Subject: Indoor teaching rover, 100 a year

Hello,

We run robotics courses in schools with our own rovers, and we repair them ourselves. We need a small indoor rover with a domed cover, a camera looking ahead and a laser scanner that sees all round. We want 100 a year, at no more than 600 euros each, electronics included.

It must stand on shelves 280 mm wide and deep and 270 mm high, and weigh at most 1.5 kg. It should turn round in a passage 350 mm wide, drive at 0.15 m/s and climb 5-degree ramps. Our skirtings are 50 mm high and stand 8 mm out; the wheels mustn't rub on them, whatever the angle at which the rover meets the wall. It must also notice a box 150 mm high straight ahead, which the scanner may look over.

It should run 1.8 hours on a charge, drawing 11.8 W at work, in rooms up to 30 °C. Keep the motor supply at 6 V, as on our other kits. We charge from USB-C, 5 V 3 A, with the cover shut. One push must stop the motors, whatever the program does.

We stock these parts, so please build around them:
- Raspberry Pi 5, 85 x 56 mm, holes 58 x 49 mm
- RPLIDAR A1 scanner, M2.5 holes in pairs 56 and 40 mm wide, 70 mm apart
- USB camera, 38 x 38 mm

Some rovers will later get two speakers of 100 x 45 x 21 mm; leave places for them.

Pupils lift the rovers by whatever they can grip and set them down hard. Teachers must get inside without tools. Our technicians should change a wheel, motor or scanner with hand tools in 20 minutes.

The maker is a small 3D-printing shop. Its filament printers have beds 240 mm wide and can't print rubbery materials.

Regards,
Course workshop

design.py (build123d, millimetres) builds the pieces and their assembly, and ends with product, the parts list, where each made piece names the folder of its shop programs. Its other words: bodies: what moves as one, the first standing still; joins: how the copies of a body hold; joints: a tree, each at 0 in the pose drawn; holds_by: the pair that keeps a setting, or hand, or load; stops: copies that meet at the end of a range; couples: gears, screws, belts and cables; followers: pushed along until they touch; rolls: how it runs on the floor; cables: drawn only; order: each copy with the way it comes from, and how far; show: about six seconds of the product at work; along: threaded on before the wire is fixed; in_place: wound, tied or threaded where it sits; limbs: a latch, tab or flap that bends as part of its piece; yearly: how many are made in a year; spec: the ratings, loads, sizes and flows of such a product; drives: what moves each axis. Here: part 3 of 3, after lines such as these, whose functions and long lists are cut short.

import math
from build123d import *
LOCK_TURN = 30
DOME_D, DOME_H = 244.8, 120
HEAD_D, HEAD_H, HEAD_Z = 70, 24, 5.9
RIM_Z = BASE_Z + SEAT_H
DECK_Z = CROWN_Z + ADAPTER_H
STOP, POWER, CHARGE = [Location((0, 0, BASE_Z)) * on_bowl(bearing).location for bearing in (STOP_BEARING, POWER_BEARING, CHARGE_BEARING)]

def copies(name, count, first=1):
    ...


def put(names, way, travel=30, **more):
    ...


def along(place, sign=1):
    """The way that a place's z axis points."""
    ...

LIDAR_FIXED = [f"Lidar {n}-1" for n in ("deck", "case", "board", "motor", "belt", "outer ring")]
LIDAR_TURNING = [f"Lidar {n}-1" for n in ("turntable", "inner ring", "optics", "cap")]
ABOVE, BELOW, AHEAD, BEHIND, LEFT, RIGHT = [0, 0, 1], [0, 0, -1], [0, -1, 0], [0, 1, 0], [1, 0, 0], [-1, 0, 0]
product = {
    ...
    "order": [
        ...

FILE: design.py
        put(copies("Caster screw", 2), BELOW, 25),
        {"group": "bowl", "steps": [{"put": ["Base-1"]},
                                    put(["Stop switch-1", "Stop button-1"], along(STOP), 40), put("Stop nut-1", along(STOP, -1)),
                                    put(["Power switch-1", "Power button-1"], along(POWER)), put("Power nut-1", along(POWER, -1)),
                                    put("Charge socket-1", along(CHARGE)), put("Charge nut-1", along(CHARGE, -1))]},
        put("@bowl", ABOVE, 20),
        {"group": "tray", "steps": [{"put": ["Tray-1"]}, put(copies("Insert", 4), BELOW, 10), put(copies("Post insert", 4), ABOVE, 10)]},
        put("@tray", ABOVE, 50),
        put(copies("Chassis screw", 4), BELOW, 25),
        {"group": "supply", "steps": [{"put": ["Supply board-1", "Cell holder-1"]}, put(copies("Lithium cell", 2), BELOW, 25)]},
        put("@supply", ABOVE, 45),
        put(copies("Spacer", 4), ABOVE, 20),
        put("Button plug-1", RIGHT, 6),
        {"group": "computer", "steps": [{"put": ["Computer-1", "Computer chips-1", "Computer sockets-1"]}, put(["Cooler-1", "Cooler pad-1", "Cooler fan-1", *copies("Cooler screw", 2), *copies("Cooler pin", 2)], ABOVE, 15),
                                        put("Fan plug-1", ABOVE, 15)]},
        put("@computer", ABOVE, 20),
        put(copies("Driver standoff", 4), ABOVE, 30),
        {"group": "driver", "steps": [{"put": ["Motor driver-1"]}, put("Header socket-1", BELOW, 10), put([*copies("Terminal block", 3), "Range socket-1", "Converter-1"], ABOVE, 10)]},
        put("@driver", ABOVE, 20),
        put(copies("Standoff screw", 4), ABOVE, 15),
        put("Foam tape-1", ABOVE, 60),
        put("Serial board-1", ABOVE, 60),
        put("Micro USB plug-1", LEFT, 7),
        put("USB plug-2", LEFT, 14),
        put("Charge plug-1", AHEAD, 8),
        {"group": "sensors", "steps": [{"put": ["Camera bracket-1"]}, put(["Camera board-1", "Camera lens-1"], AHEAD), put(copies("Camera screw", 4), AHEAD), put("Camera plug-1", BEHIND, 15),
                                       {"group": "range", "steps": [{"put": ["Range sensor-1"]}, put("Range plug-1", BELOW, 10)]}, put("@range", AHEAD), put(copies("Range screw", 2), AHEAD)]},
        {"group": "lidar", "steps": [{"put": [*LIDAR_FIXED, *LIDAR_TURNING, "Lidar pulley-1"]}, put("Lidar plug-1", BELOW, 10),
                                     {"group": "adapter", "steps": [{"put": ["Lidar adapter-1"]}, put(copies("Insert", 3, 5), BELOW, 10)]}, put("@adapter", BELOW),
                                     put(copies("Lidar screw", 4), BELOW)]},
        {"group": "top", "steps": [{"put": ["Dome-1"]}, put("@lidar", ABOVE), put(copies("Crown screw", 3), BELOW, 130),
                                   {"put": ["@sensors"], "path": [[0, 45, 0], [0, 0, -80]]}, put(copies("Bracket screw", 2), BELOW, 20), {"put": ["Harness tie-1"], "in_place": "tied"}]},
        put("USB plug-1", LEFT, 14),  # the dome stands beside the base while its three leads are plugged in and tied
        put(["Range plug-2", "Lidar plug-2"], ABOVE, 50),
        {"put": ["Harness tie-2"], "in_place": "tied"},
        put("@top", ABOVE, 60, turn={"at": [0, 0, RIM_Z], "axis": ABOVE, "angle": LOCK_TURN}),
    ],
    "show": [
        {"move": {"lidar": 720}, "seconds": 1},
        {"move": {"roll": 400, "lidar": 2520}, "seconds": 2.5},
        {"move": {"roll": 0, "lidar": 4320}, "seconds": 2.5},
    ],
    "spec": {
        "size": [DOME_D, DOME_D, DECK_Z + HEAD_Z + HEAD_H],
        "grams": 1170,
        "volts": 6,  # the motor rail; the rest runs on 5 V
        "watts": 11.8,  # 10.3 on the 5 V rail and 1.5 for both motors at their rated load
        "run_hours": 1.8,  # an estimate: two 18650 cells of 3.5 Ah against computer, fan, camera, lidar and motors
    },
}
